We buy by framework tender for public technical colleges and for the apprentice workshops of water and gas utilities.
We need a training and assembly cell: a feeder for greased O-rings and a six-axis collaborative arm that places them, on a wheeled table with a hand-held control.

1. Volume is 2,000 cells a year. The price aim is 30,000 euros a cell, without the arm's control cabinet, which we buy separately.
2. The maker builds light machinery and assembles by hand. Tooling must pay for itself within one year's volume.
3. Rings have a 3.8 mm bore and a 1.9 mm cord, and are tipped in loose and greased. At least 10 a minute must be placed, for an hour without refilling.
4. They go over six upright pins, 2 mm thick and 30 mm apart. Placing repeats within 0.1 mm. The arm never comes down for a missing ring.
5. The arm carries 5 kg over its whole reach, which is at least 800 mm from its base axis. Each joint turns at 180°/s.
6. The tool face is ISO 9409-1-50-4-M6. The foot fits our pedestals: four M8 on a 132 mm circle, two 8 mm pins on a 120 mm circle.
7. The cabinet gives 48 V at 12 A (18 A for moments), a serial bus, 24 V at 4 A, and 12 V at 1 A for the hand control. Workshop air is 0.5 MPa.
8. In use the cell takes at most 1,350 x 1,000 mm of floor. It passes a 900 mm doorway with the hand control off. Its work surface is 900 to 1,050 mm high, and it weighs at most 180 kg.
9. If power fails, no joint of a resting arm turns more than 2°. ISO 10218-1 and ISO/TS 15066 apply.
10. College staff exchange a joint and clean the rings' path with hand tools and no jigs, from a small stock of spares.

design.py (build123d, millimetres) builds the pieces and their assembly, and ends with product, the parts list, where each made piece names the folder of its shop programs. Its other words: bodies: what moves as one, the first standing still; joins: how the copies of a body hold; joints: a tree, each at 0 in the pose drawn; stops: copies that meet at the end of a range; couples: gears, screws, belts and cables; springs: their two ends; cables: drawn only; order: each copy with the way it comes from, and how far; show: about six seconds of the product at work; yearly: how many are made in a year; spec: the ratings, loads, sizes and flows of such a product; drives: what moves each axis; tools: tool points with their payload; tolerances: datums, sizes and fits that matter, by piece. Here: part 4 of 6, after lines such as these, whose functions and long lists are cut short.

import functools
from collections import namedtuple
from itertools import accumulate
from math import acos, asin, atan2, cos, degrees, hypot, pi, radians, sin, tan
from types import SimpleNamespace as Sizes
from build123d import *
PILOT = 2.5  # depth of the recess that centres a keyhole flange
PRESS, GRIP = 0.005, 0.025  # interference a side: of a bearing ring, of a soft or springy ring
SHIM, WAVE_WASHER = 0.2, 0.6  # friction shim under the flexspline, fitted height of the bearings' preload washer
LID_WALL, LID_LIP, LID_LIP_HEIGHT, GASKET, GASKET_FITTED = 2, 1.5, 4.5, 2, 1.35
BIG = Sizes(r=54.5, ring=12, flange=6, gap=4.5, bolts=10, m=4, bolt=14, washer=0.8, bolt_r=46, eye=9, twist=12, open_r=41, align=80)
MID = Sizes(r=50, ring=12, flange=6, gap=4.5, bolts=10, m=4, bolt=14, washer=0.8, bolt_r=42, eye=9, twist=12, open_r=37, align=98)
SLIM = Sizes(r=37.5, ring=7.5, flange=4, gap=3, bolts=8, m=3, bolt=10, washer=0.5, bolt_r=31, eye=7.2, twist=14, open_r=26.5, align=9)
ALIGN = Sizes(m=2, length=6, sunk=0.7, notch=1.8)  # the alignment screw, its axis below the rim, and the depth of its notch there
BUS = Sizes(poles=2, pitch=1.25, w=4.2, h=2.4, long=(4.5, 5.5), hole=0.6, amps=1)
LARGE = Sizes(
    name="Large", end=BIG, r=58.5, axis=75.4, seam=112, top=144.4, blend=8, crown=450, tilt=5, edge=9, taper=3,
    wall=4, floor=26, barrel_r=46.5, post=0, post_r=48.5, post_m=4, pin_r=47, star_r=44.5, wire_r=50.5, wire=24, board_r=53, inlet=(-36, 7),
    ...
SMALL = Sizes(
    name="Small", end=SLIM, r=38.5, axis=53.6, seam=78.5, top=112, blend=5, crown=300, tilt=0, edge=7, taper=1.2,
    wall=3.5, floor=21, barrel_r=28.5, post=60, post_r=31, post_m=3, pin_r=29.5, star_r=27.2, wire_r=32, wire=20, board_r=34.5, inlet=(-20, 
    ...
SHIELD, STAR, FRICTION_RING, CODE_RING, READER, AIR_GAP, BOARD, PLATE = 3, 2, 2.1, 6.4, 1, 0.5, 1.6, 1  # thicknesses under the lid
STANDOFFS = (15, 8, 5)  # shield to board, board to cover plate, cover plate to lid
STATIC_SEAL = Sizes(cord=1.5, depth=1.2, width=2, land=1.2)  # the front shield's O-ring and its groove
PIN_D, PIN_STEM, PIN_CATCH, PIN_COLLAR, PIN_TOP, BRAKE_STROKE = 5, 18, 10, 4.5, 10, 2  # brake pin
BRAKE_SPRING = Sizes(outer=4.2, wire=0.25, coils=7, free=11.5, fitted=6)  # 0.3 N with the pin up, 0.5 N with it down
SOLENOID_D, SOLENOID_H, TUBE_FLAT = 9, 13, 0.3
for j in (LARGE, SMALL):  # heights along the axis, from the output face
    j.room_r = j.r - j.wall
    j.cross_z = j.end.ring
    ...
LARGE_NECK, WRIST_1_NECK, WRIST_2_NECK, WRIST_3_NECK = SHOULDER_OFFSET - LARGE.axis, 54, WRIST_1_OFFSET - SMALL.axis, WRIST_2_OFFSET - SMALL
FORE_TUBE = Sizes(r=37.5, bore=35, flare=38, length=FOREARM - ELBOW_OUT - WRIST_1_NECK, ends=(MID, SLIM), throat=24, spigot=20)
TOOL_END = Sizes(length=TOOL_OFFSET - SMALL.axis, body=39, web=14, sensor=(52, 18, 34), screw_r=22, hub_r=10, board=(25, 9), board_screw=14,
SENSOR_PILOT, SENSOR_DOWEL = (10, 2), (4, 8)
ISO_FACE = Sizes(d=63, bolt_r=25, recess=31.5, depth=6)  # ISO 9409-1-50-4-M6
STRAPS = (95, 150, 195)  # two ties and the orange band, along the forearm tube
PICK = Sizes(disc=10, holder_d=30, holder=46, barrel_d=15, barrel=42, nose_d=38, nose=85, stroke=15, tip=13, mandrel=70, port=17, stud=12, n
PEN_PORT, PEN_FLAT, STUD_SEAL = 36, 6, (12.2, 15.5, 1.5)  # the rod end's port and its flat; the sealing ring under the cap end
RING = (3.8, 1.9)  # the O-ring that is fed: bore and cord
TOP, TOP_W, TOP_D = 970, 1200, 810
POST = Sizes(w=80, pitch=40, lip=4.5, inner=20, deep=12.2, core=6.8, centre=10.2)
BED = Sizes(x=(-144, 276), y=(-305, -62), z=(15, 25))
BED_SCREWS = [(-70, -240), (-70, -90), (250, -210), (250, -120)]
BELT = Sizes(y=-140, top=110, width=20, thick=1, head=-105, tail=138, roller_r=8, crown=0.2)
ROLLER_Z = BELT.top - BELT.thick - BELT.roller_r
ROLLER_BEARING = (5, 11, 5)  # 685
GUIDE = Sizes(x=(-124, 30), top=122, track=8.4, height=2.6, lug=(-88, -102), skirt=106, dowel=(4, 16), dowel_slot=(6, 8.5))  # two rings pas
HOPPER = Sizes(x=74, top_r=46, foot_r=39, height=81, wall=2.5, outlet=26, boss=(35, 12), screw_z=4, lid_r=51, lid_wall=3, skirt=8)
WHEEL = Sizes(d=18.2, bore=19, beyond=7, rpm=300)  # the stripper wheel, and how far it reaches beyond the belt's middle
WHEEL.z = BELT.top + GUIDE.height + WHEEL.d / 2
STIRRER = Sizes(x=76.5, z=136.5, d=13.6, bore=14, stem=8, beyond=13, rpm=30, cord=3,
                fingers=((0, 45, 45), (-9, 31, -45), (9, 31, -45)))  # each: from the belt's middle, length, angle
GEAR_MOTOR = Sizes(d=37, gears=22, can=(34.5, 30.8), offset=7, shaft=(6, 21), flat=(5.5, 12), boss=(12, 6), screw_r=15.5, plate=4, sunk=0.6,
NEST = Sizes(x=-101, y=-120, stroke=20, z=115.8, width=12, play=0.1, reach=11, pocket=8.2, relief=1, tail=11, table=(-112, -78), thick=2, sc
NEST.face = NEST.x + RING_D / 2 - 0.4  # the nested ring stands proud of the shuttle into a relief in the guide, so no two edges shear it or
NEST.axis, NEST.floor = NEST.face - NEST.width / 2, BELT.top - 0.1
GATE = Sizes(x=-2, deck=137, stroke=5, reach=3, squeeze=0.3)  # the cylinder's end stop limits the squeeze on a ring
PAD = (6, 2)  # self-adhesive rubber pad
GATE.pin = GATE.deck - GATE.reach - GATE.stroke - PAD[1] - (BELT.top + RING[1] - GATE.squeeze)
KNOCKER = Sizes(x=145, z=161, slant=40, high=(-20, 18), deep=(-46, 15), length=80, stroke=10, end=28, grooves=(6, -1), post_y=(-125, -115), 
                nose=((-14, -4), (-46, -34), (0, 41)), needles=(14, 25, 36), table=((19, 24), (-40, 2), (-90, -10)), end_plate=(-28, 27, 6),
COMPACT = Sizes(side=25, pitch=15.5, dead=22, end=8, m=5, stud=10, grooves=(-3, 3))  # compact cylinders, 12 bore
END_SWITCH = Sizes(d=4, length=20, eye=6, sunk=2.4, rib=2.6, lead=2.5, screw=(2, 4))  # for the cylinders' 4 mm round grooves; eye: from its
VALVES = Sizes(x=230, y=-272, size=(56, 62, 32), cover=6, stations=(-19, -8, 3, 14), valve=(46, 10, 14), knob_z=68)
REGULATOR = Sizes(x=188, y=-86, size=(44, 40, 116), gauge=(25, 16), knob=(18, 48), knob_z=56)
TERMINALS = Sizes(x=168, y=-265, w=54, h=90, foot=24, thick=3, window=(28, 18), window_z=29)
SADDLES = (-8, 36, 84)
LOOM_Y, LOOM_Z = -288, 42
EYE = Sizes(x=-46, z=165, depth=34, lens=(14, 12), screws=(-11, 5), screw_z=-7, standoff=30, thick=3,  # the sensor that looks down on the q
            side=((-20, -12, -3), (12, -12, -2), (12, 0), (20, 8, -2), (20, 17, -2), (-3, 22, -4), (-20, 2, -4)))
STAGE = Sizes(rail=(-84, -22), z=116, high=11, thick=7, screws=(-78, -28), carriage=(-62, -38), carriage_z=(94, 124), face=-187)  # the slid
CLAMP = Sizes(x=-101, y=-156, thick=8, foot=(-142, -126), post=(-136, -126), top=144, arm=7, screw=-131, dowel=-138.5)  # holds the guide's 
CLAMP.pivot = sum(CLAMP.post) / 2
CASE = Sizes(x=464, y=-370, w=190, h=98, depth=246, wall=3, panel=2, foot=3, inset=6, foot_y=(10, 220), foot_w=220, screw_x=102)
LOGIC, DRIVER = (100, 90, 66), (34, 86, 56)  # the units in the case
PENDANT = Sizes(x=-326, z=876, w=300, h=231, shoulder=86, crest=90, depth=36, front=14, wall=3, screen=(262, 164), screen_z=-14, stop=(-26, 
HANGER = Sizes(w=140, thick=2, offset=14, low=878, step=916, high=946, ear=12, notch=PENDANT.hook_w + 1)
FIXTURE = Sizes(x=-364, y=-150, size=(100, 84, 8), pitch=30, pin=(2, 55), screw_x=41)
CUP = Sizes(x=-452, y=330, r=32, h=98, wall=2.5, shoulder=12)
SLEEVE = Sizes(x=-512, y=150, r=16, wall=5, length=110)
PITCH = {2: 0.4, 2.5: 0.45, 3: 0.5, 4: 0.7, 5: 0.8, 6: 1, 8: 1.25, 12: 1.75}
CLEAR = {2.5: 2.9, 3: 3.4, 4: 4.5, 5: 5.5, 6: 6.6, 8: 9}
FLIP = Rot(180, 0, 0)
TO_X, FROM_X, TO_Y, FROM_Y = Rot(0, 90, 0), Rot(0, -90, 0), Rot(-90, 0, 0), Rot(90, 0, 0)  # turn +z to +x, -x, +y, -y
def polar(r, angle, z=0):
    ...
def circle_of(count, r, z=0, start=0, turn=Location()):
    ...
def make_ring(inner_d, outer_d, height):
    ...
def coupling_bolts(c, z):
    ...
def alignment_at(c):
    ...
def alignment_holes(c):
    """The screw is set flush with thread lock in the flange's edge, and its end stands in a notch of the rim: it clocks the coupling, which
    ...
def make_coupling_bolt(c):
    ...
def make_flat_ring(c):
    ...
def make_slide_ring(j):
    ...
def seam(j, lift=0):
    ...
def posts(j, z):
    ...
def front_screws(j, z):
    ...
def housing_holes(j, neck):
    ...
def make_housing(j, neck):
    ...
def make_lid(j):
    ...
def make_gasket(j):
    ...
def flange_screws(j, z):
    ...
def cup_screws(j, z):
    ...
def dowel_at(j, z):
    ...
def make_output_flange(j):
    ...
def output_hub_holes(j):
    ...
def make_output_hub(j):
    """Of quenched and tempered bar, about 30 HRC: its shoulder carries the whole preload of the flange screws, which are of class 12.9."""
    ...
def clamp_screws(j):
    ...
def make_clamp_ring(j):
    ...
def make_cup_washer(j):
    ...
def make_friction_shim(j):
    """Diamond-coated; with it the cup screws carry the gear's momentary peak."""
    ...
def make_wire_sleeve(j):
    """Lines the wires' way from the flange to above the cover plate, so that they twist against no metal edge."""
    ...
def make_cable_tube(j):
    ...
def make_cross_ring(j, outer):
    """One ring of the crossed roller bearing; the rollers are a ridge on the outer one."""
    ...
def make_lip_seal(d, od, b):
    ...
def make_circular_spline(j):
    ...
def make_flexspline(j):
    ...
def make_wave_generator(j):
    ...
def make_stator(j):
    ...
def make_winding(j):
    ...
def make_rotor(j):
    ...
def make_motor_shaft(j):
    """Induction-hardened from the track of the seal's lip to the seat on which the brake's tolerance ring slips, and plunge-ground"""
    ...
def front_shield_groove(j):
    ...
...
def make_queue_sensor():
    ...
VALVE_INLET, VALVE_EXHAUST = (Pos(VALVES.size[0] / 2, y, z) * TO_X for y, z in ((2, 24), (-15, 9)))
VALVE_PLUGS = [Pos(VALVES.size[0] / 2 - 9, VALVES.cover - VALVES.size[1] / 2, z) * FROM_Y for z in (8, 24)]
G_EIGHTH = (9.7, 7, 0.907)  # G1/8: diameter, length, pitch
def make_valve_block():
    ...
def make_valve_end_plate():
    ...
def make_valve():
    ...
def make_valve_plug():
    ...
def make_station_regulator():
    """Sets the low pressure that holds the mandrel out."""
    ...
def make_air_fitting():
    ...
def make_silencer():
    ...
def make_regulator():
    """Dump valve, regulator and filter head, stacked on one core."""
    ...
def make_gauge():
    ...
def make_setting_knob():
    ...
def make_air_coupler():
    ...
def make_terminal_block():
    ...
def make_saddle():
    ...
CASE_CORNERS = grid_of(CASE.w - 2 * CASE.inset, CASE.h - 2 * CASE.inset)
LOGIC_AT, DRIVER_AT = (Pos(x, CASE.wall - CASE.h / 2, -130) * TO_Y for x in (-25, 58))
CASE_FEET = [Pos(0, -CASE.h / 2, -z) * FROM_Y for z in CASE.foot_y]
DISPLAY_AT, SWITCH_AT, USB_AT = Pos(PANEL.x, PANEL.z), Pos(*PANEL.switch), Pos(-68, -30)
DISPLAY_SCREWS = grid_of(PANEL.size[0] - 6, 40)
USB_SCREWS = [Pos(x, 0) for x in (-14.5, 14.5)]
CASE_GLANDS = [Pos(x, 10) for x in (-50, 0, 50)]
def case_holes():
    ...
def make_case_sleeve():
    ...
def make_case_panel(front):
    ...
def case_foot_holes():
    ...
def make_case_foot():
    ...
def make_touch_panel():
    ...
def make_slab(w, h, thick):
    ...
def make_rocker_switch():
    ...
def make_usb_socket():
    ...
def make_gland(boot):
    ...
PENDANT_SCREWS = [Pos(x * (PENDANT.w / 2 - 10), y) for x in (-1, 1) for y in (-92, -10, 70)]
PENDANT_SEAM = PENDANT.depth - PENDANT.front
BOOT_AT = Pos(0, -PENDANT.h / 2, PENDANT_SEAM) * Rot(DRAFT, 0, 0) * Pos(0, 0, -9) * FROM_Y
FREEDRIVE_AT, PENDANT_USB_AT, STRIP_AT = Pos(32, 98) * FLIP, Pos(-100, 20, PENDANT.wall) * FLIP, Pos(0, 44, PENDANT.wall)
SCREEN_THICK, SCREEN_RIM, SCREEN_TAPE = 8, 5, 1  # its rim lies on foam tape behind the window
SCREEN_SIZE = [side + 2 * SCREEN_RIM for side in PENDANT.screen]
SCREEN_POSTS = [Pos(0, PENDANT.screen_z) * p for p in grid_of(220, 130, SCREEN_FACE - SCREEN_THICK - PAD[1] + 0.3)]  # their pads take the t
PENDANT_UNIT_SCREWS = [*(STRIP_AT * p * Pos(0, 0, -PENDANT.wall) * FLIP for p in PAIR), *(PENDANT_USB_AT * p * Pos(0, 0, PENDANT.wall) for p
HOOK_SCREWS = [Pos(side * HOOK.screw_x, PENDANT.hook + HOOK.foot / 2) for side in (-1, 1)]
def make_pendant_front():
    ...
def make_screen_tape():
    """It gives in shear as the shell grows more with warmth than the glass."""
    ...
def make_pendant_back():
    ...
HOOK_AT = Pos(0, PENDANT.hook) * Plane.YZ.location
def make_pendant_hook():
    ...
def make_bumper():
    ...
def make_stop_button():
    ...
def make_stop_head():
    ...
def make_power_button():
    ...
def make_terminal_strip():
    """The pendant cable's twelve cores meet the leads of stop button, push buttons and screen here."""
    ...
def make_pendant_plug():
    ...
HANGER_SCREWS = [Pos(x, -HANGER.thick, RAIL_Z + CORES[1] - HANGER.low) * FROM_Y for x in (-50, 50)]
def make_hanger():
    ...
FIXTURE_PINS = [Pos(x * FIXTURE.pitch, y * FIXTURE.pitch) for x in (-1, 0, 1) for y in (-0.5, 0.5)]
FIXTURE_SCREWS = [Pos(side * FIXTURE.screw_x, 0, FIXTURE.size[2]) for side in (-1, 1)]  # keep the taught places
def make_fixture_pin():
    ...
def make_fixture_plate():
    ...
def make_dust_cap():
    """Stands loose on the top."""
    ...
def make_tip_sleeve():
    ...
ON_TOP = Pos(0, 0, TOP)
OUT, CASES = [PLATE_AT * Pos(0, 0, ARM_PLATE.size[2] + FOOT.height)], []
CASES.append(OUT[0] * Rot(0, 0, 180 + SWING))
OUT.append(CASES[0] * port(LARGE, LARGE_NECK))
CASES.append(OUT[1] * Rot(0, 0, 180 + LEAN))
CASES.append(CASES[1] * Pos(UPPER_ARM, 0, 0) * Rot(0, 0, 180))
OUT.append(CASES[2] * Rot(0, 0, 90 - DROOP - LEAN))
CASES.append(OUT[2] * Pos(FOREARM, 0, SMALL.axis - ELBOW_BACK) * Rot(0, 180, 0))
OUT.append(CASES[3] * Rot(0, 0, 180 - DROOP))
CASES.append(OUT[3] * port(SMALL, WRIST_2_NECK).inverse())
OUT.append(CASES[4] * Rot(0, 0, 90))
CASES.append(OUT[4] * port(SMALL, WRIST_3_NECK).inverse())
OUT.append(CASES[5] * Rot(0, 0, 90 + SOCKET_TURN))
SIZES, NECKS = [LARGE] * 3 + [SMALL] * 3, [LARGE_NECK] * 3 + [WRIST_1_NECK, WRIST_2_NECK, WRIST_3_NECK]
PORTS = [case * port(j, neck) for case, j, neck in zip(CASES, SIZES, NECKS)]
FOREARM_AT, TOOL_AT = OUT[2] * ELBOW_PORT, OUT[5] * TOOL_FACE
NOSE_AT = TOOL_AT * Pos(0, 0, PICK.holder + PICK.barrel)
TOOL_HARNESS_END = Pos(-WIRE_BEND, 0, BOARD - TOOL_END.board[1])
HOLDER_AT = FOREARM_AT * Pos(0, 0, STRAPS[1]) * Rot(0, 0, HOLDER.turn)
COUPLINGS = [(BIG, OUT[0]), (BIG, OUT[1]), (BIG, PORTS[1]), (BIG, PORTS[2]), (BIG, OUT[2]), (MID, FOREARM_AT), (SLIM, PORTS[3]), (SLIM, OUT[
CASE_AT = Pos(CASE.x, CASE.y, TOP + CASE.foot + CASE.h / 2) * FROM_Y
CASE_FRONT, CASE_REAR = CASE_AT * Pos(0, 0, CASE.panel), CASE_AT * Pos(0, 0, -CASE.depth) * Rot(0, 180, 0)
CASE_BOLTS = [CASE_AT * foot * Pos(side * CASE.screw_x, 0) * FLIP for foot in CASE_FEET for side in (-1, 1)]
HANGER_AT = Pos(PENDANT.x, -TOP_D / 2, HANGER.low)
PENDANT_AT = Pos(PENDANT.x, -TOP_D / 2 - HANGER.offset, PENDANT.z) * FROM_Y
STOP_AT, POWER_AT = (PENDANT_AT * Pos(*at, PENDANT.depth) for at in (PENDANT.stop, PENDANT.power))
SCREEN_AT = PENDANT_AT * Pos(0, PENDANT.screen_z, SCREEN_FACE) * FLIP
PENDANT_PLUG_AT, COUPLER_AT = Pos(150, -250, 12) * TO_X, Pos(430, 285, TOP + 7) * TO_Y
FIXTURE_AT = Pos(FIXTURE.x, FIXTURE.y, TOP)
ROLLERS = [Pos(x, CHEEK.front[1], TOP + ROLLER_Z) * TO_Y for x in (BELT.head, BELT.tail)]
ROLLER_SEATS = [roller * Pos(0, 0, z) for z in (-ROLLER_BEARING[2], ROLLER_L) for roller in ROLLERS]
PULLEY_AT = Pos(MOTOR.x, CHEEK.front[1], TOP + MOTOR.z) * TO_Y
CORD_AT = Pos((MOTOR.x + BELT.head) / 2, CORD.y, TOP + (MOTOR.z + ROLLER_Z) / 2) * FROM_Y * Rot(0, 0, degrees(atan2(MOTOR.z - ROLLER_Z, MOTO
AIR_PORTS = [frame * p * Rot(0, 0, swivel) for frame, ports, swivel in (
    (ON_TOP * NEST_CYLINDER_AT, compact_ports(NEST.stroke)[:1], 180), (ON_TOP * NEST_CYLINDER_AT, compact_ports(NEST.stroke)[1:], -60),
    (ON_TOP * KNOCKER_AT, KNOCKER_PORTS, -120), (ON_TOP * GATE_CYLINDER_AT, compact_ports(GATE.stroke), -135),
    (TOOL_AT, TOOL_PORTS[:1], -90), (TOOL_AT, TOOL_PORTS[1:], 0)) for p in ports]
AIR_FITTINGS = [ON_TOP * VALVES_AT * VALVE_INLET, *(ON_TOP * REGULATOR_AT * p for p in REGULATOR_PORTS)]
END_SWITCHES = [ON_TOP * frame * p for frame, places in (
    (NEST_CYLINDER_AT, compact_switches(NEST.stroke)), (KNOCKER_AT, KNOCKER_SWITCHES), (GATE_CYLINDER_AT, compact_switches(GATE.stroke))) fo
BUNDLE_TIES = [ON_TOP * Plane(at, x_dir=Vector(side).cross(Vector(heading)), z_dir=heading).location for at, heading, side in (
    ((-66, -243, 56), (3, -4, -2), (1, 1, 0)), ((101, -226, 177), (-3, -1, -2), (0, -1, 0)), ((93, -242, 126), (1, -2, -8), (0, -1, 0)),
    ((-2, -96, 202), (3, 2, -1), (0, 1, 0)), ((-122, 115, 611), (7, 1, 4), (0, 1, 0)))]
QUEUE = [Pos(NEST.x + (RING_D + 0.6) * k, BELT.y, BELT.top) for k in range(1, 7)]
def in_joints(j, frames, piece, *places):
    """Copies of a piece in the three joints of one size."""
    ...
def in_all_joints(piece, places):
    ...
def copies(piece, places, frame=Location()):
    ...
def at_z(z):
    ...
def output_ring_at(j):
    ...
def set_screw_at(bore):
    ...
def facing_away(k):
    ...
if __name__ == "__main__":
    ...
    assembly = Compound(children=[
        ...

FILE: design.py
        FOREARM_AT * at_z(MID.ring) * make_link_tube(FORE_TUBE),  # Forearm tube-1
        FOREARM_AT * make_tube_flange(flare_profile(FORE_TUBE), MID),  # Forearm flange-1
        PORTS[3] * make_tube_flange(wrist_flange_profile(), SLIM),  # Wrist flange-1
        CASES[3] * make_housing(SMALL, WRIST_1_NECK),  # Wrist 1 housing-1
        CASES[4] * make_housing(SMALL, WRIST_2_NECK),  # Wrist 2 housing-1
        CASES[5] * make_housing(SMALL, WRIST_3_NECK),  # Wrist 3 housing-1
        *copies(make_coupling_bolt(BIG), [face * p for c, face in COUPLINGS[:6] for p in coupling_bolts(c, c.flange - PILOT)]),  # Large coupling bolt
        *copies(make_coupling_bolt(SLIM), [face * p for c, face in COUPLINGS[6:] for p in coupling_bolts(c, c.flange - PILOT)]),  # Small coupling bolt
        *copies(make_screw("ISO4026", ALIGN.m, ALIGN.length), [face * alignment_at(c) for c, face in COUPLINGS]),  # Alignment screw
        *copies(make_flat_ring(BIG), [face for c, face in COUPLINGS if c is BIG]),  # Large flat ring
        FOREARM_AT * make_flat_ring(MID),  # Forearm flat ring-1
        *copies(make_flat_ring(SLIM), [face for c, face in COUPLINGS if c is SLIM]),  # Small flat ring
        # large joints
        *in_joints(LARGE, CASES, make_lid(LARGE)),  # Large lid
        *in_joints(LARGE, CASES, make_gasket(LARGE), seam(LARGE).location),  # Large gasket
        *in_joints(LARGE, OUT, make_output_flange(LARGE)),  # Large output flange
        *in_joints(LARGE, OUT, make_screw("ISO4762", LARGE.m, LARGE.flange_screws[2]), *flange_screws(LARGE, LARGE.m + 0.5 - PILOT)),  # Large flange screw
        *in_joints(LARGE, OUT, make_ring(0, *LARGE.dowel[:2]), dowel_at(LARGE, LARGE.cross_z + 2 - LARGE.dowel[1] / 2)),  # Large dowel
        *in_joints(LARGE, OUT, make_output_hub(LARGE)),  # Large output hub
        *in_joints(LARGE, OUT, make_cross_ring(LARGE, False), at_z(LARGE.cross_z)),  # Large output bearing inner
        *in_joints(LARGE, CASES, make_cross_ring(LARGE, True), at_z(LARGE.cross_z)),  # Large output bearing outer
        *in_joints(LARGE, CASES, make_clamp_ring(LARGE)),  # Large clamp ring
        *in_joints(LARGE, CASES, make_screw("ISO10642", 3, LARGE.clamp_screw), *clamp_screws(LARGE)),  # Large clamp screw
        *in_joints(LARGE, CASES, make_lip_seal(*LARGE.out_seal), at_z(LARGE.cross_z - LARGE.out_seal[2] - 0.3)),  # Large output seal
        *in_joints(LARGE, CASES, make_slide_ring(LARGE), at_z(LARGE.cross_z - LARGE.clamp)),  # Large slide ring
        *in_joints(LARGE, OUT, make_friction_shim(LARGE), at_z(LARGE.cup_z)),  # Large friction shim
        *in_joints(LARGE, OUT, make_flexspline(LARGE), at_z(LARGE.cup_z)),  # Large flexspline
        *in_joints(LARGE, OUT, make_cup_washer(LARGE), at_z(LARGE.cup_z + LARGE.boss[2])),  # Large cup washer
        *in_joints(LARGE, OUT, make_screw("ISO4762", LARGE.m, LARGE.cup_screws[2]), *cup_screws(LARGE, LARGE.cup_z + LARGE.boss[2] + LARGE.washer)),  # Large cup screw
        *in_joints(LARGE, map(facing_away, range(6)), make_cable_tube(LARGE)),  # Large cable tube
        *in_joints(LARGE, OUT, make_wire_sleeve(LARGE), at_z(LARGE.dish[1] - PILOT)),  # Large wire sleeve
        *in_joints(LARGE, CASES, make_circular_spline(LARGE), at_z(LARGE.spline_z)),  # Large circular spline
        *in_joints(LARGE, CASES, make_screw("ISO4762", LARGE.m, LARGE.spline_screws[2]), *circle_of(*LARGE.spline_screws[:2], LARGE.spline_z, 0, FLIP)),  # Large spline screw
        *in_joints(LARGE, CASES, make_wave_generator(LARGE), at_z(LARGE.spline_z)),  # Large wave generator
        *in_joints(LARGE, CASES, make_circlip(LARGE), at_z(LARGE.spline_z - LARGE.clip[1])),  # Large circlip
        *in_joints(LARGE, CASES, make_motor_shaft(LARGE)),  # Large motor shaft
        *in_joints(LARGE, CASES, make_front_shield(LARGE)),  # Large front shield
        *in_joints(LARGE, CASES, make_screw("ISO10642", LARGE.front_m, LARGE.front_screws[2]), *front_screws(LARGE, LARGE.motor_floor)),  # Large front screw
        *in_joints(LARGE, CASES, make_hatch_seal(LARGE), at_z(middle(front_shield_groove(LARGE)[1:]))),  # Large hatch seal
        *in_joints(LARGE, CASES, make_lip_seal(*LARGE.in_seal), at_z(LARGE.seal_z + LARGE.in_seal[2]) * FLIP),  # Large shaft seal
        *in_joints(LARGE, CASES, make_bearing_ring(LARGE.bearing, False), at_z(LARGE.front_z), at_z(LARGE.rear_z)),  # Large motor bearing inner
        *in_joints(LARGE, CASES, make_bearing_ring(LARGE.bearing, True), at_z(LARGE.front_z), at_z(LARGE.rear_z)),  # Large motor bearing outer
        *in_joints(LARGE, CASES, make_ring(LARGE.bearing[1] - 4.5, LARGE.bearing[1] - 0.5, WAVE_WASHER), at_z(LARGE.rear_z + LARGE.bearing[2])),  # Large wave washer
        *in_joints(LARGE, CASES, make_stator(LARGE), at_z(LARGE.stack_z)),  # Large stator
        *in_joints(LARGE, CASES, make_winding(LARGE), at_z(LARGE.stack_z)),  # Large winding
        *in_joints(LARGE, CASES, make_rotor(LARGE), at_z(LARGE.stack_z)),  # Large rotor
        *in_joints(LARGE, CASES, make_bearing_ring(LARGE.tube_bearing, False), at_z(LARGE.tube_bearing_z)),  # Large tube bearing inner
        *in_joints(LARGE, CASES, make_bearing_ring(LARGE.tube_bearing, True), at_z(LARGE.tube_bearing_z)),  # Large tube bearing outer
        *in_joints(LARGE, CASES, make_end_shield(LARGE)),  # Large end shield
        *in_joints(LARGE, CASES, make_standoff(STANDOFFS[0], LARGE.post_m, 9, 6), *posts(LARGE, LARGE.shield_z)),  # Large standoff
        *in_joints(LARGE, CASES, make_brake_star(LARGE), at_z(LARGE.star_z)),  # Large brake star
        *in_joints(LARGE, CASES, make_ring(LARGE.tail - 2 * GRIP, LARGE.star_bore + 2 * GRIP, FRICTION_RING), at_z(LARGE.star_z)),  # Large friction ring
        *in_joints(LARGE, map(facing_away, range(6)), make_code_ring(LARGE.tail + 0.04, LARGE.code_r[0]), at_z(LARGE.code_z)),  # Large motor ring
        *in_joints(LARGE, map(facing_away, range(6)), make_output_ring(LARGE), output_ring_at(LARGE)),  # Large output ring
        *in_joints(LARGE, CASES, make_drive_board(LARGE), at_z(LARGE.board_z)),  # Large drive board
        *in_joints(LARGE, CASES, make_socket(LARGE.supply), *map(supply_plug_at, harness_ends(LARGE))),  # Large supply socket
        *in_joints(LARGE, CASES, make_plug(LARGE.supply), *map(supply_plug_at, harness_ends(LARGE))),  # Large supply plug
        *in_joints(LARGE, CASES, make_socket(LARGE.phases), motor_plug_at(LARGE)),  # Large motor socket
        *in_joints(LARGE, CASES, make_plug(LARGE.phases), motor_plug_at(LARGE)),  # Large motor plug
        *in_joints(LARGE, CASES, make_cover_plate(LARGE), at_z(LARGE.plate_z)),  # Large cover plate
        # small joints
        *in_joints(SMALL, CASES, make_lid(SMALL)),  # Small lid
        *in_joints(SMALL, CASES, make_gasket(SMALL), seam(SMALL).location),  # Small gasket
        *in_joints(SMALL, OUT, make_output_flange(SMALL)),  # Small output flange
        *in_joints(SMALL, OUT, make_screw("ISO4762", SMALL.m, SMALL.flange_screws[2]), *flange_screws(SMALL, SMALL.m + 0.5 - PILOT)),  # Small flange screw
        *in_joints(SMALL, OUT, make_ring(0, *SMALL.dowel[:2]), dowel_at(SMALL, SMALL.cross_z + 2 - SMALL.dowel[1] / 2)),  # Small dowel
        *in_joints(SMALL, OUT, make_output_hub(SMALL)),  # Small output hub
        *in_joints(SMALL, OUT, make_cross_ring(SMALL, False), at_z(SMALL.cross_z)),  # Small output bearing inner
        *in_joints(SMALL, CASES, make_cross_ring(SMALL, True), at_z(SMALL.cross_z)),  # Small output bearing outer
        *in_joints(SMALL, CASES, make_clamp_ring(SMALL)),  # Small clamp ring
        *in_joints(SMALL, CASES, make_screw("ISO10642", 3, SMALL.clamp_screw), *clamp_screws(SMALL)),  # Small clamp screw
        *in_joints(SMALL, CASES, make_lip_seal(*SMALL.out_seal), at_z(SMALL.cross_z - SMALL.out_seal[2] - 0.3)),  # Small output seal
        *in_joints(SMALL, CASES, make_slide_ring(SMALL), at_z(SMALL.cross_z - SMALL.clamp)),  # Small slide ring
        *in_joints(SMALL, OUT, make_friction_shim(SMALL), at_z(SMALL.cup_z)),  # Small friction shim
        *in_joints(SMALL, OUT, make_flexspline(SMALL), at_z(SMALL.cup_z)),  # Small flexspline
        *in_joints(SMALL, OUT, make_cup_washer(SMALL), at_z(SMALL.cup_z + SMALL.boss[2])),  # Small cup washer
        *in_joints(SMALL, OUT, make_screw("ISO4762", SMALL.m, SMALL.cup_screws[2]), *cup_screws(SMALL, SMALL.cup_z + SMALL.boss[2] + SMALL.washer)),  # Small cup screw
        *in_joints(SMALL, map(facing_away, range(6)), make_cable_tube(SMALL)),  # Small cable tube
        *in_joints(SMALL, OUT, make_wire_sleeve(SMALL), at_z(SMALL.dish[1] - PILOT)),  # Small wire sleeve
        *in_joints(SMALL, CASES, make_circular_spline(SMALL), at_z(SMALL.spline_z)),  # Small circular spline
        *in_joints(SMALL, CASES, make_screw("ISO4762", SMALL.m, SMALL.spline_screws[2]), *circle_of(*SMALL.spline_screws[:2], SMALL.spline_z, 0, FLIP)),  # Small spline screw
        *in_joints(SMALL, CASES, make_wave_generator(SMALL), at_z(SMALL.spline_z)),  # Small wave generator
        *in_joints(SMALL, CASES, make_circlip(SMALL), at_z(SMALL.spline_z - SMALL.clip[1])),  # Small circlip
        *in_joints(SMALL, CASES, make_motor_shaft(SMALL)),  # Small motor shaft
        *in_joints(SMALL, CASES, make_front_shield(SMALL)),  # Small front shield
        *in_joints(SMALL, CASES, make_screw("ISO10642", SMALL.front_m, SMALL.front_screws[2]), *front_screws(SMALL, SMALL.motor_floor)),  # Small front screw
        *in_joints(SMALL, CASES, make_hatch_seal(SMALL), at_z(middle(front_shield_groove(SMALL)[1:]))),  # Small hatch seal
        *in_joints(SMALL, CASES, make_lip_seal(*SMALL.in_seal), at_z(SMALL.seal_z + SMALL.in_seal[2]) * FLIP),  # Small shaft seal
        *in_joints(SMALL, CASES, make_bearing_ring(SMALL.bearing, False), at_z(SMALL.front_z), at_z(SMALL.rear_z)),  # Small motor bearing inner
        *in_joints(SMALL, CASES, make_bearing_ring(SMALL.bearing, True), at_z(SMALL.front_z), at_z(SMALL.rear_z)),  # Small motor bearing outer
        *in_joints(SMALL, CASES, make_ring(SMALL.bearing[1] - 4.5, SMALL.bearing[1] - 0.5, WAVE_WASHER), at_z(SMALL.rear_z + SMALL.bearing[2])),  # Small wave washer
        *in_joints(SMALL, CASES, make_stator(SMALL), at_z(SMALL.stack_z)),  # Small stator
        *in_joints(SMALL, CASES, make_winding(SMALL), at_z(SMALL.stack_z)),  # Small winding
        *in_joints(SMALL, CASES, make_rotor(SMALL), at_z(SMALL.stack_z)),  # Small rotor
        *in_joints(SMALL, CASES, make_bearing_ring(SMALL.tube_bearing, False), at_z(SMALL.tube_bearing_z)),  # Small tube bearing inner
        *in_joints(SMALL, CASES, make_bearing_ring(SMALL.tube_bearing, True), at_z(SMALL.tube_bearing_z)),  # Small tube bearing outer
        *in_joints(SMALL, CASES, make_end_shield(SMALL)),  # Small end shield
        *in_joints(SMALL, CASES, make_standoff(STANDOFFS[0], SMALL.post_m, 9, 6), *posts(SMALL, SMALL.shield_z)),  # Small standoff
        *in_joints(SMALL, CASES, make_brake_star(SMALL), at_z(SMALL.star_z)),  # Small brake star
        *in_joints(SMALL, CASES, make_ring(SMALL.tail - 2 * GRIP, SMALL.star_bore + 2 * GRIP, FRICTION_RING), at_z(SMALL.star_z)),  # Small friction ring
        *in_joints(SMALL, map(facing_away, range(6)), make_code_ring(SMALL.tail + 0.04, SMALL.code_r[0]), at_z(SMALL.code_z)),  # Small motor ring
        *in_joints(SMALL, map(facing_away, range(6)), make_output_ring(SMALL), output_ring_at(SMALL)),  # Small output ring
        *in_joints(SMALL, CASES, make_drive_board(SMALL), at_z(SMALL.board_z)),  # Small drive board
        *in_joints(SMALL, CASES, make_socket(SMALL.supply), *map(supply_plug_at, harness_ends(SMALL))),  # Small supply socket
        *in_joints(SMALL, CASES, make_plug(SMALL.supply), *map(supply_plug_at, harness_ends(SMALL))),  # Small supply plug
        *in_joints(SMALL, CASES, make_socket(SMALL.phases), motor_plug_at(SMALL)),  # Small motor socket
        *in_joints(SMALL, CASES, make_plug(SMALL.phases), motor_plug_at(SMALL)),  # Small motor plug
        *in_joints(SMALL, CASES, make_cover_plate(SMALL), at_z(SMALL.plate_z)),  # Small cover plate
        # in all six joints
        *in_all_joints(make_brake_pin(), lambda j: [polar(j.pin_r, j.pin, j.shield_z)]),  # Brake pin
        *in_all_joints(make_ring(BRAKE_SPRING.outer - 2 * BRAKE_SPRING.wire, BRAKE_SPRING.outer, BRAKE_SPRING.fitted), lambda j: [polar(j.pin_r, j.pin, j.shield_z - PIN_STEM - BRAKE_SPRING.fitted)]),  # Brake spring
        *in_all_joints(make_solenoid(), lambda j: [polar(j.pin_r, j.pin, j.board_top)]),  # Solenoid
        *in_all_joints(make_plunger(), lambda j: [polar(j.pin_r, j.pin, j.board_top)]),  # Plunger
        *in_all_joints(make_reader(), readers),  # Encoder reader
        *in_all_joints(make_socket(BUS), lambda j: [bus_plug_at(end, j) for end in harness_ends(j)]),  # Bus socket
        *in_all_joints(make_plug(BUS), lambda j: [bus_plug_at(end, j) for end in harness_ends(j)]),  # Bus plug
        *in_all_joints(make_standoff(STANDOFFS[1], 3, 6, 6), lambda j: posts(j, j.board_top)),  # Plate standoff
        *in_all_joints(make_standoff(STANDOFFS[2], 3, 6, 4), lambda j: posts(j, j.plate_z + PLATE)),  # Lid standoff
        *in_all_joints(make_screw("ISO7380", 3, 5), lambda j: posts(j, j.lid_z + LID_WALL)),  # Lid screw
        *copies(make_screw("ISO4026", 3, 4), [facing_away(k) * at_z(j.code_z) * set_screw_at(j.tail) for k, j in enumerate(SIZES)]),  # Motor ring screw
        *copies(make_screw("ISO4026", 3, 4), [facing_away(k) * output_ring_at(j) * set_screw_at(j.tube_bearing[0] - 2 * TUBE_FLAT) for k, j in enumerate(SIZES)]),  # Output ring screw
        # tool end
        OUT[5] * make_sensor_housing(),  # Sensor housing-1
        OUT[5] * make_force_sensor(),  # Force sensor-1
        OUT[5] * make_tool_flange(),  # Tool flange-1
        OUT[5] * at_z(3 - TOOL_END.body) * make_o_ring(ISO_FACE.d - 1.7, 1.5),  # Flange seal-1
        *copies(make_screw("ISO4762", 4, 14), hub_screws(8 - TOOL_END.sensor[2]), OUT[5]),  # Sensor hub screw
        *copies(make_screw("ISO4762", 4, 10), sensor_screws(-TOOL_END.web), OUT[5]),  # Sensor rim screw
        *copies(make_ring(0, *SENSOR_DOWEL), [p * at_z(-SENSOR_DOWEL[1] / 2) for p in (HUB_DOWEL, RIM_DOWEL)], OUT[5]),  # Sensor dowel
        *copies(make_ring(3.2, 6, TOOL_END.web - TOOL_END.board[1]), tool_board_screws(-TOOL_END.web), OUT[5]),  # Board spacer
        OUT[5] * at_z(-TOOL_END.board[1]) * make_tool_board(),  # Tool board-1
        OUT[5] * supply_plug_at(TOOL_HARNESS_END) * make_socket(SMALL.supply),  # Tool board socket-1
        OUT[5] * supply_plug_at(TOOL_HARNESS_END) * make_plug(SMALL.supply),  # Tool board plug-1
        OUT[5] * bus_plug_at(TOOL_HARNESS_END, SMALL) * make_socket(BUS),  # Tool bus socket-1
        OUT[5] * bus_plug_at(TOOL_HARNESS_END, SMALL) * make_plug(BUS),  # Tool bus plug-1
        *copies(make_screw("ISO7380", 3, 10), tool_board_screws(BOARD - TOOL_END.board[1]), OUT[5]),  # Tool board screw
        OUT[5] * TOOL_SOCKET * make_round_socket(8, 4, 9, 9, 8),  # Tool socket-1
        # pick tool
        TOOL_AT * make_adapter(),  # Tool adapter-1
        TOOL_AT * Pos(ISO_FACE.bolt_r, 0, -5) * make_ring(0, 6, 12),  # Tool pin-1
        *copies(make_screw("ISO4762", 6, 12), iso_bolts(PICK.disc - 5), TOOL_AT),  # Tool screw
        TOOL_AT * at_z(PICK.holder - STUD_SEAL[2]) * make_ring(*STUD_SEAL),  # Stud seal-1
        TOOL_AT * at_z(PICK.holder) * make_pen_cylinder(),  # Tool cylinder-1
        TOOL_AT * at_z(PICK.holder) * make_pen_rod(),  # Tool rod-1
        NOSE_AT * at_z(MANDREL_Z) * make_mandrel(),  # Mandrel-1
        NOSE_AT * make_nose(),  # Tool nose-1
        NOSE_AT * NOSE_SCREW * at_z(-1) * make_screw("ISO4026", 4, 12),  # Nose screw-1
        FOREARM_AT * at_z(STRAPS[0]) * make_ring(2 * FORE_TUBE.r, 2 * FORE_TUBE.r + 2.4, 6),  # Hose tie-1
        HOLDER_AT * make_hose_holder(),  # Hose holder-1
        FOREARM_AT * at_z(STRAPS[2]) * make_ring(2 * FORE_TUBE.r, 2 * FORE_TUBE.r + 6, 22),  # Orange band-1
        *copies(make_speed_controller(), AIR_PORTS),  # Speed controller
        *copies(make_bundle_tie(), BUNDLE_TIES),  # Bundle tie
        # feeder
        ON_TOP * make_sub_plate(),  # Sub plate-1
        ON_TOP * make_bed(),  # Feeder bed-1
        *copies(make_screw("ISO4762", 6, 25), [Pos(x, y, BED.z[1] - BED_SINK[1]) for x, y in BED_SCREWS], ON_TOP),  # Bed bolt
        *copies(make_screw("ISO4762", 4, 12), [Pos(x, y, BED.z[0] + SINK_4[1]) * FLIP for x, y in UNDER_BED], ON_TOP),  # Bed screw
        ON_TOP * make_cheek(True),  # Front cheek-1
        ON_TOP * make_cheek(False),  # Rear cheek-1
        ON_TOP * make_belt_slide(),  # Belt slide-1
        *copies(make_screw("ISO4762", 4, 12), [p * at_z(-SINK_4[1]) for p in tie_screws(True) + tie_screws(False)], ON_TOP),  # Tie screw
        *copies(make_roller(), ROLLERS),  # Roller
        *copies(make_bearing_ring(ROLLER_BEARING, True), ROLLER_SEATS),  # Roller bearing outer
        *copies(make_bearing_ring(ROLLER_BEARING, False), ROLLER_SEATS),  # Roller bearing inner
        Pos((BELT.head + BELT.tail) / 2, BELT.y, TOP + ROLLER_Z) * make_belt(),  # Belt-1

        ON_TOP * MOTOR_AT * make_stepper(),  # Belt motor-1
        ON_TOP * MOTOR_AT * make_stepper_shaft(),  # Belt motor shaft-1
        PULLEY_AT * make_pulley(),  # Pulley-1
        PULLEY_AT * PULLEY_SCREW * make_screw("ISO4026", 3, 6),  # Pulley screw-1
        CORD_AT * make_drive_cord(),  # Drive cord-1
        ON_TOP * AMPLIFIER_AT * make_amplifier(),  # Fibre amplifier-1
        ON_TOP * AMPLIFIER_AT * make_amplifier_cover(),  # Amplifier cover-1
        *copies(make_screw("ISO4762", 3, 12), inner_screws(), ON_TOP),  # Cheek screw
        ON_TOP * make_guide(),  # Guide-1
        ON_TOP * make_hopper_block(),  # Hopper block-1
        *copies(make_screw("ISO4762", 4, 20), [Pos(x, y, GUIDE.top) for x, y in CAP_SCREWS], ON_TOP),  # Guide screw
        *copies(make_ring(0, *GUIDE.dowel), [p * at_z(-GUIDE.dowel[1] / 2) for p in GUIDE_DOWELS], ON_TOP),  # Guide dowel
        ON_TOP * HOPPER_AT * make_hopper(),  # Hopper-1
        ON_TOP * HOPPER_AT * HOPPER_SCREW * make_thumb_screw(12),  # Hopper screw-1
        ON_TOP * HOPPER_AT * at_z(HOPPER.height) * make_hopper_lid(),  # Hopper lid-1
        ON_TOP * WHEEL_AT * make_stripper_wheel(),  # Stripper wheel-1
        ON_TOP * WHEEL_AT * WHEEL_SCREW * at_z(GEAR_MOTOR.flat[0] - GEAR_MOTOR.shaft[0] / 2 + 6 - WHEEL.d / 2) * make_screw("ISO4026", 4, 6),  # Wheel screw-1
        ON_TOP * WHEEL_AT * make_gear_motor(),  # Stripper motor-1
        ON_TOP * WHEEL_AT * make_gear_motor_shaft(),  # Stripper motor shaft-1
        ON_TOP * STIRRER_AT * make_gear_motor(),  # Stirrer motor-1
        ON_TOP * STIRRER_AT * make_gear_motor_shaft(),  # Stirrer motor shaft-1
        ON_TOP * STIRRER_AT * make_stirrer(),  # Stirrer-1
        ON_TOP * STIRRER_AT * STIRRER_SCREW * at_z(GEAR_MOTOR.flat[0] - GEAR_MOTOR.shaft[0] / 2 + 4 - STIRRER.d / 2) * make_screw("ISO4026", 4, 4),  # Stirrer screw-1
        ON_TOP * STIRRER_AT * FINGERS[0] * make_finger(STIRRER.fingers[0][1]),  # Long finger-1
        *copies(make_finger(STIRRER.fingers[1][1]), FINGERS[1:], ON_TOP * STIRRER_AT),  # Short finger
        ON_TOP * WHEEL_AT * make_motor_plate(),  # Motor plate-1
        *copies(make_screw("ISO10642", 3, 6), [p * at_z(GEAR_MOTOR.plate - GEAR_MOTOR.sunk) for p in GEAR_MOTOR_SCREWS], ON_TOP * WHEEL_AT),  # Stripper motor screw
        *copies(make_screw("ISO10642", 3, 6), [p * at_z(GEAR_MOTOR.plate - GEAR_MOTOR.sunk) for p in GEAR_MOTOR_SCREWS], ON_TOP * STIRRER_AT),  # Stirrer motor screw
        *copies(make_screw("ISO4762", 4, 10), MOTOR_PLATE_SCREWS, ON_TOP * WHEEL_AT),  # Motor plate screw
        *copies(make_ring(0, *GEAR_MOTOR.dowel), [p * FLIP for p in MOTOR_PLATE_DOWELS], ON_TOP * WHEEL_AT),  # Motor plate dowel
        ON_TOP * make_shuttle(),  # Shuttle-1
        ON_TOP * make_transfer_plate(),  # Transfer plate-1
        *copies(make_screw("ISO10642", 3, 8), TRANSFER_SCREWS, ON_TOP),  # Transfer screw
        *copies(make_fibre_head(), FIBRES, ON_TOP),  # Fibre head
        *copies(make_nut(5.5, 3, 2.4), FIBRES, ON_TOP),  # Fibre nut
        ON_TOP * NEST_CYLINDER_AT * make_compact_cylinder(NEST.stroke),  # Shuttle cylinder-1
        ON_TOP * NEST_CYLINDER_AT * at_z(NEST.reach + NEST.stroke) * make_piston_rod(12, NEST.reach + NEST.stroke + COMPACT.end),  # Shuttle rod-1
        ON_TOP * GATE_CYLINDER_AT * make_gate_riser(),  # Gate riser-1
        ON_TOP * GATE_CYLINDER_AT * make_compact_cylinder(GATE.stroke),  # Gate cylinder-1
        ON_TOP * GATE_CYLINDER_AT * at_z(GATE.reach) * make_piston_rod(12, GATE.reach + GATE.stroke + COMPACT.end),  # Gate rod-1
        ON_TOP * GATE_CYLINDER_AT * at_z(GATE.reach) * make_gate_pin(),  # Gate pin-1
        ON_TOP * GATE_CYLINDER_AT * at_z(GATE.reach + GATE.pin) * make_ring(0, *PAD),  # Gate pad-1
        *copies(make_screw("ISO4762", 3, 50), [at * p * at_z(-COMPACT.dead - stroke) * FLIP for at, stroke in ((NEST_CYLINDER_AT, NEST.stroke), (GATE_CYLINDER_AT, GATE.stroke)) for p in DIAGONAL], ON_TOP),  # Cylinder screw
        ON_TOP * make_knocker_post(),  # Knocker post-1
        ON_TOP * KNOCKER_AT * make_knocker_cylinder(),  # Knocker cylinder-1
        ON_TOP * KNOCKER_AT * make_knocker_rod(),  # Knocker rod-1
        ON_TOP * KNOCKER_AT * make_knocker_table(),  # Knocker table-1
        ON_TOP * KNOCKER_AT * KNOCKER_CUSHION * make_cushion_needle(),  # Cushion needle-1
        ON_TOP * make_knocker_strut(),  # Knocker strut-1
        ON_TOP * STRUT_FOOT * make_ring(CLEAR[4], 8, STRUT_GAP),  # Strut spacer-1
        *copies(make_screw("ISO4762", 4, 10), [h.at for h in strut_holes()[:2]], ON_TOP),  # Strut screw
        ON_TOP * strut_holes()[2].at * make_screw("ISO4762", 4, 20),  # Strut bolt-1
        ON_TOP * KNOCKER_AT * at_z(KNOCKER.rod) * make_knocker_buffer(),  # Knocker buffer-1
        *copies(make_screw("ISO4762", 4, 16), [h.at for h in knocker_post_holes() if h.through], ON_TOP),  # Knocker screw
        *copies(make_end_switch(), END_SWITCHES),  # End switch
        *copies(make_screw("ISO4026", *END_SWITCH.screw), [switch * SWITCH_SCREW for switch in END_SWITCHES]),  # Switch screw
        ON_TOP * make_clamp_post(),  # Clamp post-1
        ON_TOP * CLAMP_DOWEL * at_z(-5) * make_ring(0, 3, 10),  # Post dowel-1
        ON_TOP * CLAMP_PIVOT * make_clamp_arm(),  # Clamp arm-1
        ON_TOP * CLAMP_PIVOT * at_z(CLAMP.arm) * make_screw("ISO4762", 4, 16),  # Clamp arm screw-1
        ON_TOP * Pos(CLAMP.x, CLAMP.y, GUIDE.top + 9.5) * FLIP * make_thumb_screw(20),  # Clamp screw-1
        ON_TOP * make_stage_rail(),  # Sensor rail-1
        ON_TOP * make_stage_carriage(),  # Sensor carriage-1
        *copies(make_screw("ISO4762", 3, 12), [p * at_z(STAGE.thick - 3) for p in RAIL_SCREWS], ON_TOP),  # Rail screw
        ON_TOP * make_eye_bracket(),  # Sensor bracket-1
        *copies(make_standoff(EYE.standoff, 3, 6, 6), EYE_SCREWS, ON_TOP * EYE_AT),  # Sensor standoff
        ON_TOP * EYE_AT * make_queue_sensor(),  # Queue sensor-1
        *copies(make_screw("ISO7380", 3, 8), [h.at for h in eye_bracket_holes()], ON_TOP),  # Bracket screw
        ON_TOP * VALVES_AT * make_valve_block(),  # Valve block-1
        ON_TOP * VALVES_AT * make_valve_end_plate(),  # Valve end plate-1
        *copies(make_valve(), [Pos(0, y, VALVES.size[2]) for y in VALVES.stations], ON_TOP * VALVES_AT),  # Valve
        *copies(make_valve_plug(), VALVE_PLUGS, ON_TOP * VALVES_AT),  # Port cap
        ON_TOP * VALVES_AT * make_station_regulator(),  # Station regulator-1
        ON_TOP * VALVES_AT * VALVE_EXHAUST * make_silencer(),  # Silencer-1
        *copies(make_air_fitting(), AIR_FITTINGS),  # Air fitting
        ON_TOP * REGULATOR_AT * at_z(REGULATOR.size[2]) * make_gauge(),  # Gauge-1
        ON_TOP * REGULATOR_AT * Pos(REGULATOR.size[0] / 2, 0, REGULATOR.knob_z) * TO_X * make_setting_knob(),  # Setting knob-1
        ON_TOP * REGULATOR_AT * make_regulator(),  # Regulator-1
        ON_TOP * JUNCTION_AT * make_junction(),  # Sensor junction-1
        ON_TOP * TERMINALS_AT * make_terminal_block(),  # Terminal block-1
        ON_TOP * SHIELD_AT * make_terminal_shield(),  # Terminal shield-1
        *copies(make_screw("ISO4762", 4, 10), shield_screws(TERMINALS.thick), ON_TOP * SHIELD_AT),  # Shield screw
        *copies(make_saddle(), [Pos(x, LOOM_Y, BED.z[1]) for x in SADDLES], ON_TOP),  # Cable saddle
        *copies(make_o_ring(*RING), [ON_TOP * p * at_z(RING[1] / 2) for p in QUEUE] + [FIXTURE_AT * p * at_z(FIXTURE.size[2] + RING[1] / 2) for p in FIXTURE_PINS]),  # Fed ring
        # feeder controller
        CASE_AT * make_case_sleeve(),  # Case sleeve-1
        CASE_AT * make_case_panel(True),  # Front panel-1
        CASE_REAR * make_case_panel(False),  # Rear panel-1
        *copies(make_screw("ISO7380", 3, 8), [*(CASE_FRONT * USB_AT * p for p in USB_SCREWS), *(end * p for end in (CASE_FRONT, CASE_REAR * at_z(CASE.panel)) for p in CASE_CORNERS)]),  # Panel screw
        *copies(make_case_foot(), CASE_FEET, CASE_AT),  # Case foot
        *copies(make_screw("ISO10642", 3, 6), [foot * h.at for foot in CASE_FEET for h in case_foot_holes()], CASE_AT),  # Case foot screw
        *copies(make_screw("ISO4762", 6, 10), CASE_BOLTS),  # Case bolt
        CASE_FRONT * DISPLAY_AT * make_touch_panel(),  # Touch panel-1
        CASE_FRONT * DISPLAY_AT * at_z(4.5) * make_slab(96, 38, 1),  # Touch panel glass-1
        *copies(make_screw("ISO4762", 3, 6), [DISPLAY_AT * p * FLIP for p in DISPLAY_SCREWS], CASE_AT),  # Display screw
        CASE_FRONT * SWITCH_AT * make_rocker_switch(),  # Power switch-1
        CASE_AT * USB_AT * make_usb_socket(),  # USB socket-1
        CASE_AT * LOGIC_AT * make_unit(LOGIC, 4),  # Logic controller-1
        CASE_AT * DRIVER_AT * make_unit(DRIVER, 4),  # Stepper driver-1
        *copies(make_screw("ISO7380", 4, 8), [h.at for h in case_holes() if h.kind == "drill"], CASE_AT),  # Unit screw
        *copies(make_gland(6), [p * at_z(CASE.panel) for p in CASE_GLANDS[:2]], CASE_REAR),  # Case gland
        CASE_REAR * CASE_GLANDS[2] * at_z(CASE.panel) * make_round_socket(12, 8, 15, 14, 8),  # Case connector-1
        *copies(make_nut(15, 12, 4), [*(CASE_REAR * p * FLIP for p in CASE_GLANDS), PENDANT_AT * BOOT_AT * at_z(-PENDANT.wall) * FLIP]),  # Gland nut
        # teach pendant
        HANGER_AT * make_hanger(),  # Hanger-1
        *copies(make_screw("ISO4762", 6, 12), HANGER_SCREWS, HANGER_AT),  # Hanger screw
        *copies(make_slot_nut(6), [p * at_z(-HANGER.thick - POST.lip) for p in HANGER_SCREWS], HANGER_AT),  # Hanger nut
        PENDANT_AT * make_pendant_back(),  # Pendant back-1
        PENDANT_AT * HOOK_AT * make_pendant_hook(),  # Pendant hook-1
        *copies(make_screw("ISO7380", 4, 8), [p * at_z(PENDANT.wall) for p in HOOK_SCREWS], PENDANT_AT),  # Hook screw
        PENDANT_AT * make_pendant_front(),  # Pendant front-1
        PENDANT_AT * make_bumper(),  # Pendant bumper-1
        *copies(make_screw("TAPPING", 2.9, 13), [p * at_z(PENDANT_SEAM - PENDANT.wall) * FLIP for p in PENDANT_SCREWS], PENDANT_AT),  # Pendant screw
        SCREEN_AT * at_z(-SCREEN_TAPE) * make_screen_tape(),  # Screen tape-1
        SCREEN_AT * make_slab(*SCREEN_SIZE, SCREEN_THICK),  # Pendant screen-1
        SCREEN_AT * at_z(SCREEN_THICK) * make_slab(150, 90, 6),  # Screen interface-1
        STOP_AT * make_stop_button(),  # Stop button-1
        STOP_AT * make_stop_head(),  # Stop button head-1
        STOP_AT * at_z(-PENDANT.wall) * FLIP * make_nut(20, 16, 4),  # Stop button nut-1
        POWER_AT * make_power_button(),  # Power button-1
        POWER_AT * at_z(-PENDANT.wall) * FLIP * make_nut(15, 12, 3),  # Power button nut-1
        PENDANT_AT * FREEDRIVE_AT * make_power_button(),  # Freedrive button-1
        PENDANT_AT * FREEDRIVE_AT * at_z(-PENDANT.wall) * FLIP * make_nut(15, 12, 3),  # Freedrive button nut-1
        PENDANT_AT * PENDANT_USB_AT * make_usb_socket(),  # Pendant USB socket-1
        PENDANT_AT * STRIP_AT * make_terminal_strip(),  # Terminal strip-1
        *copies(make_screw("ISO10642", 3, 8), PENDANT_UNIT_SCREWS, PENDANT_AT),  # Pendant unit screw
        *copies(make_ring(0, *PAD), SCREEN_POSTS, PENDANT_AT),  # Screen pad
        PENDANT_AT * BOOT_AT * make_gland(38),  # Cable boot-1
        PENDANT_PLUG_AT * make_pendant_plug(),  # Pendant plug-1
        # on the top
        COUPLER_AT * make_air_coupler(),  # Air coupler-1
        FIXTURE_AT * make_fixture_plate(),  # Fixture plate-1
        *copies(make_fixture_pin(), FIXTURE_PINS, FIXTURE_AT),  # Fixture pin
        *copies(make_screw("ISO10642", 6, 16), FIXTURE_SCREWS, FIXTURE_AT),  # Fixture screw
        Pos(CUP.x, CUP.y, TOP) * make_dust_cap(),  # Dust cap-1
        Pos(SLEEVE.x, SLEEVE.y, TOP + SLEEVE.r) * Rot(0, 0, -8) * TO_Y * make_tip_sleeve(),  # Tip sleeve-1
    ])


# ================================================================ list of pieces
AL, EXTRUDED, SHEET_AL, CAST_AL, POM, STAINLESS = "aluminium 6061-T6", "aluminium 6063-T6", "aluminium 5052-H32", "aluminium A356", "acetal (POM)", "stainless steel 304"
SILVER, GREY, BLUE, SLATE = "aluminium", "#747573 paint", "#9fc4e6 plastic", "#596075 plastic"


def xyz(place, *point):
    return [round(v, 4) for v in (place * Pos(*point) if point else place).position]


def way(place, *vector):
    """A direction of a frame in the product's coordinates; its z if none is given."""
    return [round(v, 7) for v in (place * Pos(*(vector or (0, 0, 1)))).position - place.position]


def thread(place, d, length, male=False, pitch=None):
    return {"male": male, "d": d, "pitch": pitch or PITCH[d], "from": xyz(place), "to": xyz(place, 0, 0, -length)}


def made(material, finish, holes=(), **more):
    threads = [thread(h.at, h.d, h.depth, pitch=h.pitch) for h in holes if h.kind == "tap"]
    return {"material": material, "finish": finish, **({"threads": threads} if threads else {}), **more}


def bought(name, material, finish, grams, threads=(), **more):
    return {"bought": name, "material": material, "finish": finish, "grams": grams, **({"threads": list(threads)} if threads else {}), **more}


def base_threads(m, fixing=Location()):
    return [thread(fixing * p * FLIP, m, 8) for p in PAIR]


def air_threads(ports, male=False):
    d, length, pitch = G_EIGHTH
    return [thread(p, d, length + (not male), male, pitch) for p in ports]


def standoff(length, m, stud, depth):
    return bought(f"male-female hexagon standoff M3 x {length}, stud M{m} x {stud}", "steel", "zinc steel", round(0.065 * m * length, 1),
                  [thread(Location(), m, stud, True), thread(at_z(length), 3, depth)])


def slot_nut(m):
    return bought(f"T-slot nut for profile, slot 8, M{m}", "steel", "zinc steel", 11, [thread(at_z(1.2), m, 7.6)])


def connector(name, p):
    rating, grams = f"{p.poles} poles, {p.pitch} mm pitch, {p.amps} A", round(0.001 * p.w * p.h * p.long[1] + 0.05, 1)
    return {f"{name} socket": bought(f"keyed side-entry board header, {rating}", "PA6", "white plastic", grams),
            f"{name} plug": bought(f"keyed plug with friction lock, {rating}", "PA6", "black plastic", grams)}


def joint_pieces(j):
    def by_size(large, small):
        return large if j is LARGE else small

    def sized(sizes):
        return " x ".join(f"{v:g}" for v in sizes)

    gear = f"strain wave reducer, cup component set {j.gear} with hollow wave generator, 100 to 1, {j.rated} N m"
    motor = f"frameless torque motor {j.stator[0]} x {j.stator[2]}, 48 V, {by_size(1.4, 0.25)} N m, wound for {by_size(3000, 5000)} rpm and {by_size(11.5, 3.4)} A"
    cross = f"crossed roller bearing {sized(j.cross)}"
    sealed = f"ball bearing {by_size('6702', 'MR128')}-2RS, {sized(j.tube_bearing)}"  # its seals keep the gear's grease from the encoders
    c = j.end
    pieces = {
        "lid": made("PC-ABS", BLUE), "gasket": made("foam", "black rubber"), "slide ring": made("PTFE", "white plastic"), "wire sleeve": made("PA6", "white plastic"),
        "output flange": made("aluminium 7075-T6", SILVER, alignment_holes(j.end)), "output hub": made("alloy steel 42CrMo4", "steel", output_hub_holes(j)),
        "clamp ring": made("steel C45", "blackened steel"), "cup washer": made("steel C45", "steel"), "cable tube": made(STAINLESS, "steel"),
        "motor shaft": made("alloy steel 42CrMo4", "steel"), "end shield": made(AL, SILVER), "brake star": made("alloy steel 42CrMo4", "blackened steel"),
        "drive board": made("FR4", "green"), "cover plate": made(SHEET_AL, SILVER), "front shield": made(AL, SILVER),
        "front screw": {"bought": f"ISO10642 M{j.front_m}x{j.front_screws[2]}"},
        "hatch seal": bought(f"O-ring {sized((j.hatch - 2 * STATIC_SEAL.cord, STATIC_SEAL.cord))}", "rubber NBR", "black rubber", by_size(0.4, 0.2)),
        "flange screw": {"bought": f"ISO4762 M{j.m}x{j.flange_screws[2]}"}, "cup screw": {"bought": f"ISO4762 M{j.m}x{j.cup_screws[2]}"},
        "spline screw": {"bought": f"ISO4762 M{j.m}x{j.spline_screws[2]}"}, "clamp screw": {"bought": f"ISO10642 M3x{j.clamp_screw}"},
        "coupling bolt": bought(f"hexagon screw with captive washer ISO 10644 M{c.m} x {c.bolt}, 8.8", "steel", "zinc steel", by_size(2.2, 0.9), [thread(Location(), c.m, c.bolt - c.washer, True)]),
        "dowel": {"bought": f"ISO2338 {j.dowel[0]}x{j.dowel[1]}"},
        "motor bearing inner": {"bought": f"BEARING {j.bearing_name}"}, "motor bearing outer": {"bought": f"BEARING {j.bearing_name}"},
        "output bearing inner": bought(cross, "bearing steel", "ground steel", by_size(127, 48)),
        "output bearing outer": bought(cross, "bearing steel", "ground steel", by_size(173, 72)),
        "circular spline": bought(gear, "cast iron", "grey steel", by_size(210, 45)),
        "flexspline": bought(gear, "alloy steel", "bright steel", by_size(84, 18)),
        "wave generator": bought(gear, "bearing steel", "bright steel", by_size(126, 27)),
        "stator": bought(motor, "laminated silicon steel", "steel", by_size(164, 40)),
        "winding": bought(motor, "copper, potted", "copper", by_size(168, 43)),
        "rotor": bought(motor, "steel ring with neodymium magnets", "nickel", by_size(120, 33)),
        "output seal": bought(f"radial shaft seal {sized(j.out_seal)}", "rubber NBR", "black rubber", by_size(7, 2)),
        "shaft seal": bought(f"radial shaft seal {sized(j.in_seal)}", "rubber NBR", "black rubber", by_size(2, 1)),
        "circlip": bought(f"external circlip DIN 471 {j.nose} x {j.clip[1]}", "spring steel", "blackened steel", by_size(1.5, 0.7), flexible=True),
        "tube bearing inner": bought(sealed, "bearing steel", "steel", by_size(1.3, 0.4)), "tube bearing outer": bought(sealed, "bearing steel", "steel", by_size(2.1, 0.6)),
        **connector("supply", j.supply), **connector("motor", j.phases),
        "friction ring": bought(f"tolerance ring {sized((j.tail, j.star_bore, FRICTION_RING))}, slips at {by_size(2.5, 0.5)} N m", "spring steel", "steel", by_size(0.5, 0.3)),  # drawn without its waves
        "friction shim": bought(f"diamond-coated friction shim for cup set {j.gear}", "steel", "nickel", by_size(1.3, 0.4)),
        "wave washer": bought(f"wave washer for bearing {j.bearing_name}, 0.4 thick, free height 1.3, {by_size(130, 55)} N at {WAVE_WASHER}", "spring steel", "steel", by_size(0.7, 0.5)),  # drawn flat at its fitted height
        "motor ring": bought(f"magnetic encoder ring {2 * j.code_r[0]} on a hub, bore {j.tail}", "steel", "dark grey steel", by_size(26, 14),
                             [thread(set_screw_at(j.tail), 3, 4)]),
        "output ring": bought(f"absolute magnetic encoder ring {2 * j.code_r[1]} on a hub, bore {j.tube_bearing[0]}", "steel", "dark grey steel", by_size(17, 9),
                              [thread(set_screw_at(j.tube_bearing[0]), 3, 4)]),
        "standoff": standoff(STANDOFFS[0], j.post_m, 9, 6), "flat ring": made("rubber NBR", "black rubber")}
    return {f"{j.name} {name}": piece for name, piece in pieces.items()}


def compact_pieces(name, stroke):
    unit = f"compact air cylinder 12 x {stroke} with magnetic piston, rod thread M{COMPACT.m}"
    return {f"{name} cylinder": bought(unit, "aluminium", SILVER, 40 + 2 * stroke, [thread(p, 5, 5) for p in compact_ports(stroke)]),
            f"{name} rod": bought(unit, "stainless steel", "steel", 8 + stroke / 3, [thread(FLIP, COMPACT.m, COMPACT.stud, True)])}


SOLENOID, CASTOR_UNIT = "tubular push solenoid 9 x 13, 48 V pulse, 144 ohm, 1 W holding, 1 N at stroke 2 for 50 ms", "swivel castor 75 x 25, stem M8, 60 kg"
PEN, KNOCK = "pen air cylinder 10 x 15, rod thread M4", f"slide-table air cylinder 16 x {KNOCKER.stroke} with through rod, magnetic piston and buffer"
STEPPER, DISPLAY = "NEMA stepper motor 17, 42 x 48, 24 V, 0.55 N m", "touch panel 3.8 inch, 24 V 3 W"
SCREEN, STOP = "touch screen 12 inch with interface board, 12 V 10 W", "emergency stop button 16 mm, twist release, 2 NC"
WHEEL_DRIVE, RUBBER_PAD = f"gear motor 37 mm, 24 V, {WHEEL.rpm} rpm, 0.12 N m", "self-adhesive rubber pad 6 x 2, 40 Shore A"
STIRRER_DRIVE, STAGE_UNIT = f"gear motor 37 mm, 24 V, {STIRRER.rpm} rpm, 0.8 N m", "miniature dovetail slide 62 x 11 with clamp knob"
VALVE_UNIT = "manifold with four 5/3 solenoid valves 24 V 0.4 W, open centre, one station regulator, 4 mm push-in ports"
AIR_UNIT, AMPLIFIER_UNIT = "filter regulator with gauge and soft-start solenoid dump valve 24 V 1 W, G1/8 ports", "fibre sensor amplifier 24 V"
PIECES = {
    "Leg": made(EXTRUDED, SILVER, leg_holes()), "Bearer": made(EXTRUDED, SILVER), "Top rail": made(EXTRUDED, SILVER, top_rail_holes()),
    "Long rail": made(EXTRUDED, SILVER), "Short rail": made(EXTRUDED, SILVER), "Top slab": made(EXTRUDED, SILVER), "Gusset": made(EXTRUDED, SILVER),
    "Edge guard": made("rubber NBR", "#f2ad1d rubber"), "Arm plate": made("steel C45", "nickel", arm_plate_holes()),
    "End cap": bought("profile end cap 80 x 80", "PA6", "black plastic", 24),
    "Gusset nut": slot_nut(8), "Castor nut": slot_nut(8), "Plate nut": slot_nut(8), "Slab nut": slot_nut(6), "Top nut": slot_nut(6), "Hanger nut": slot_nut(6),
    "Levelling foot": bought("levelling foot M12 x 100, base 60, 500 kg", "steel", "chrome", 210, [thread(at_z(128), 12, 100, True)]),
    "Castor fork": bought(CASTOR_UNIT, "steel", "zinc steel", 170, [thread(at_z(11), 8, 11, True)]), "Castor wheel": bought(CASTOR_UNIT, "PA6", "black plastic", 95),
    "Handle": bought("bow handle 130", "PA6-GF30", "black plastic", 55),
    "Foot": made(CAST_AL, SILVER, foot_holes()), "Large housing": made(CAST_AL, GREY, housing_holes(LARGE, LARGE_NECK)),
    **{f"Wrist {k + 1} housing": made(CAST_AL, GREY, housing_holes(SMALL, neck)) for k, neck in enumerate(NECKS[3:])},
    "Upper tube": made(AL, SILVER), "Forearm tube": made(AL, SILVER),

    **{name: made(AL, SILVER, alignment_holes(c)) for name, c in (("Upper arm flange", BIG), ("Forearm flange", MID), ("Wrist flange", SLIM))},
    "Elbow": made(CAST_AL, GREY, elbow_holes()), "Forearm flat ring": made("rubber NBR", "black rubber"),
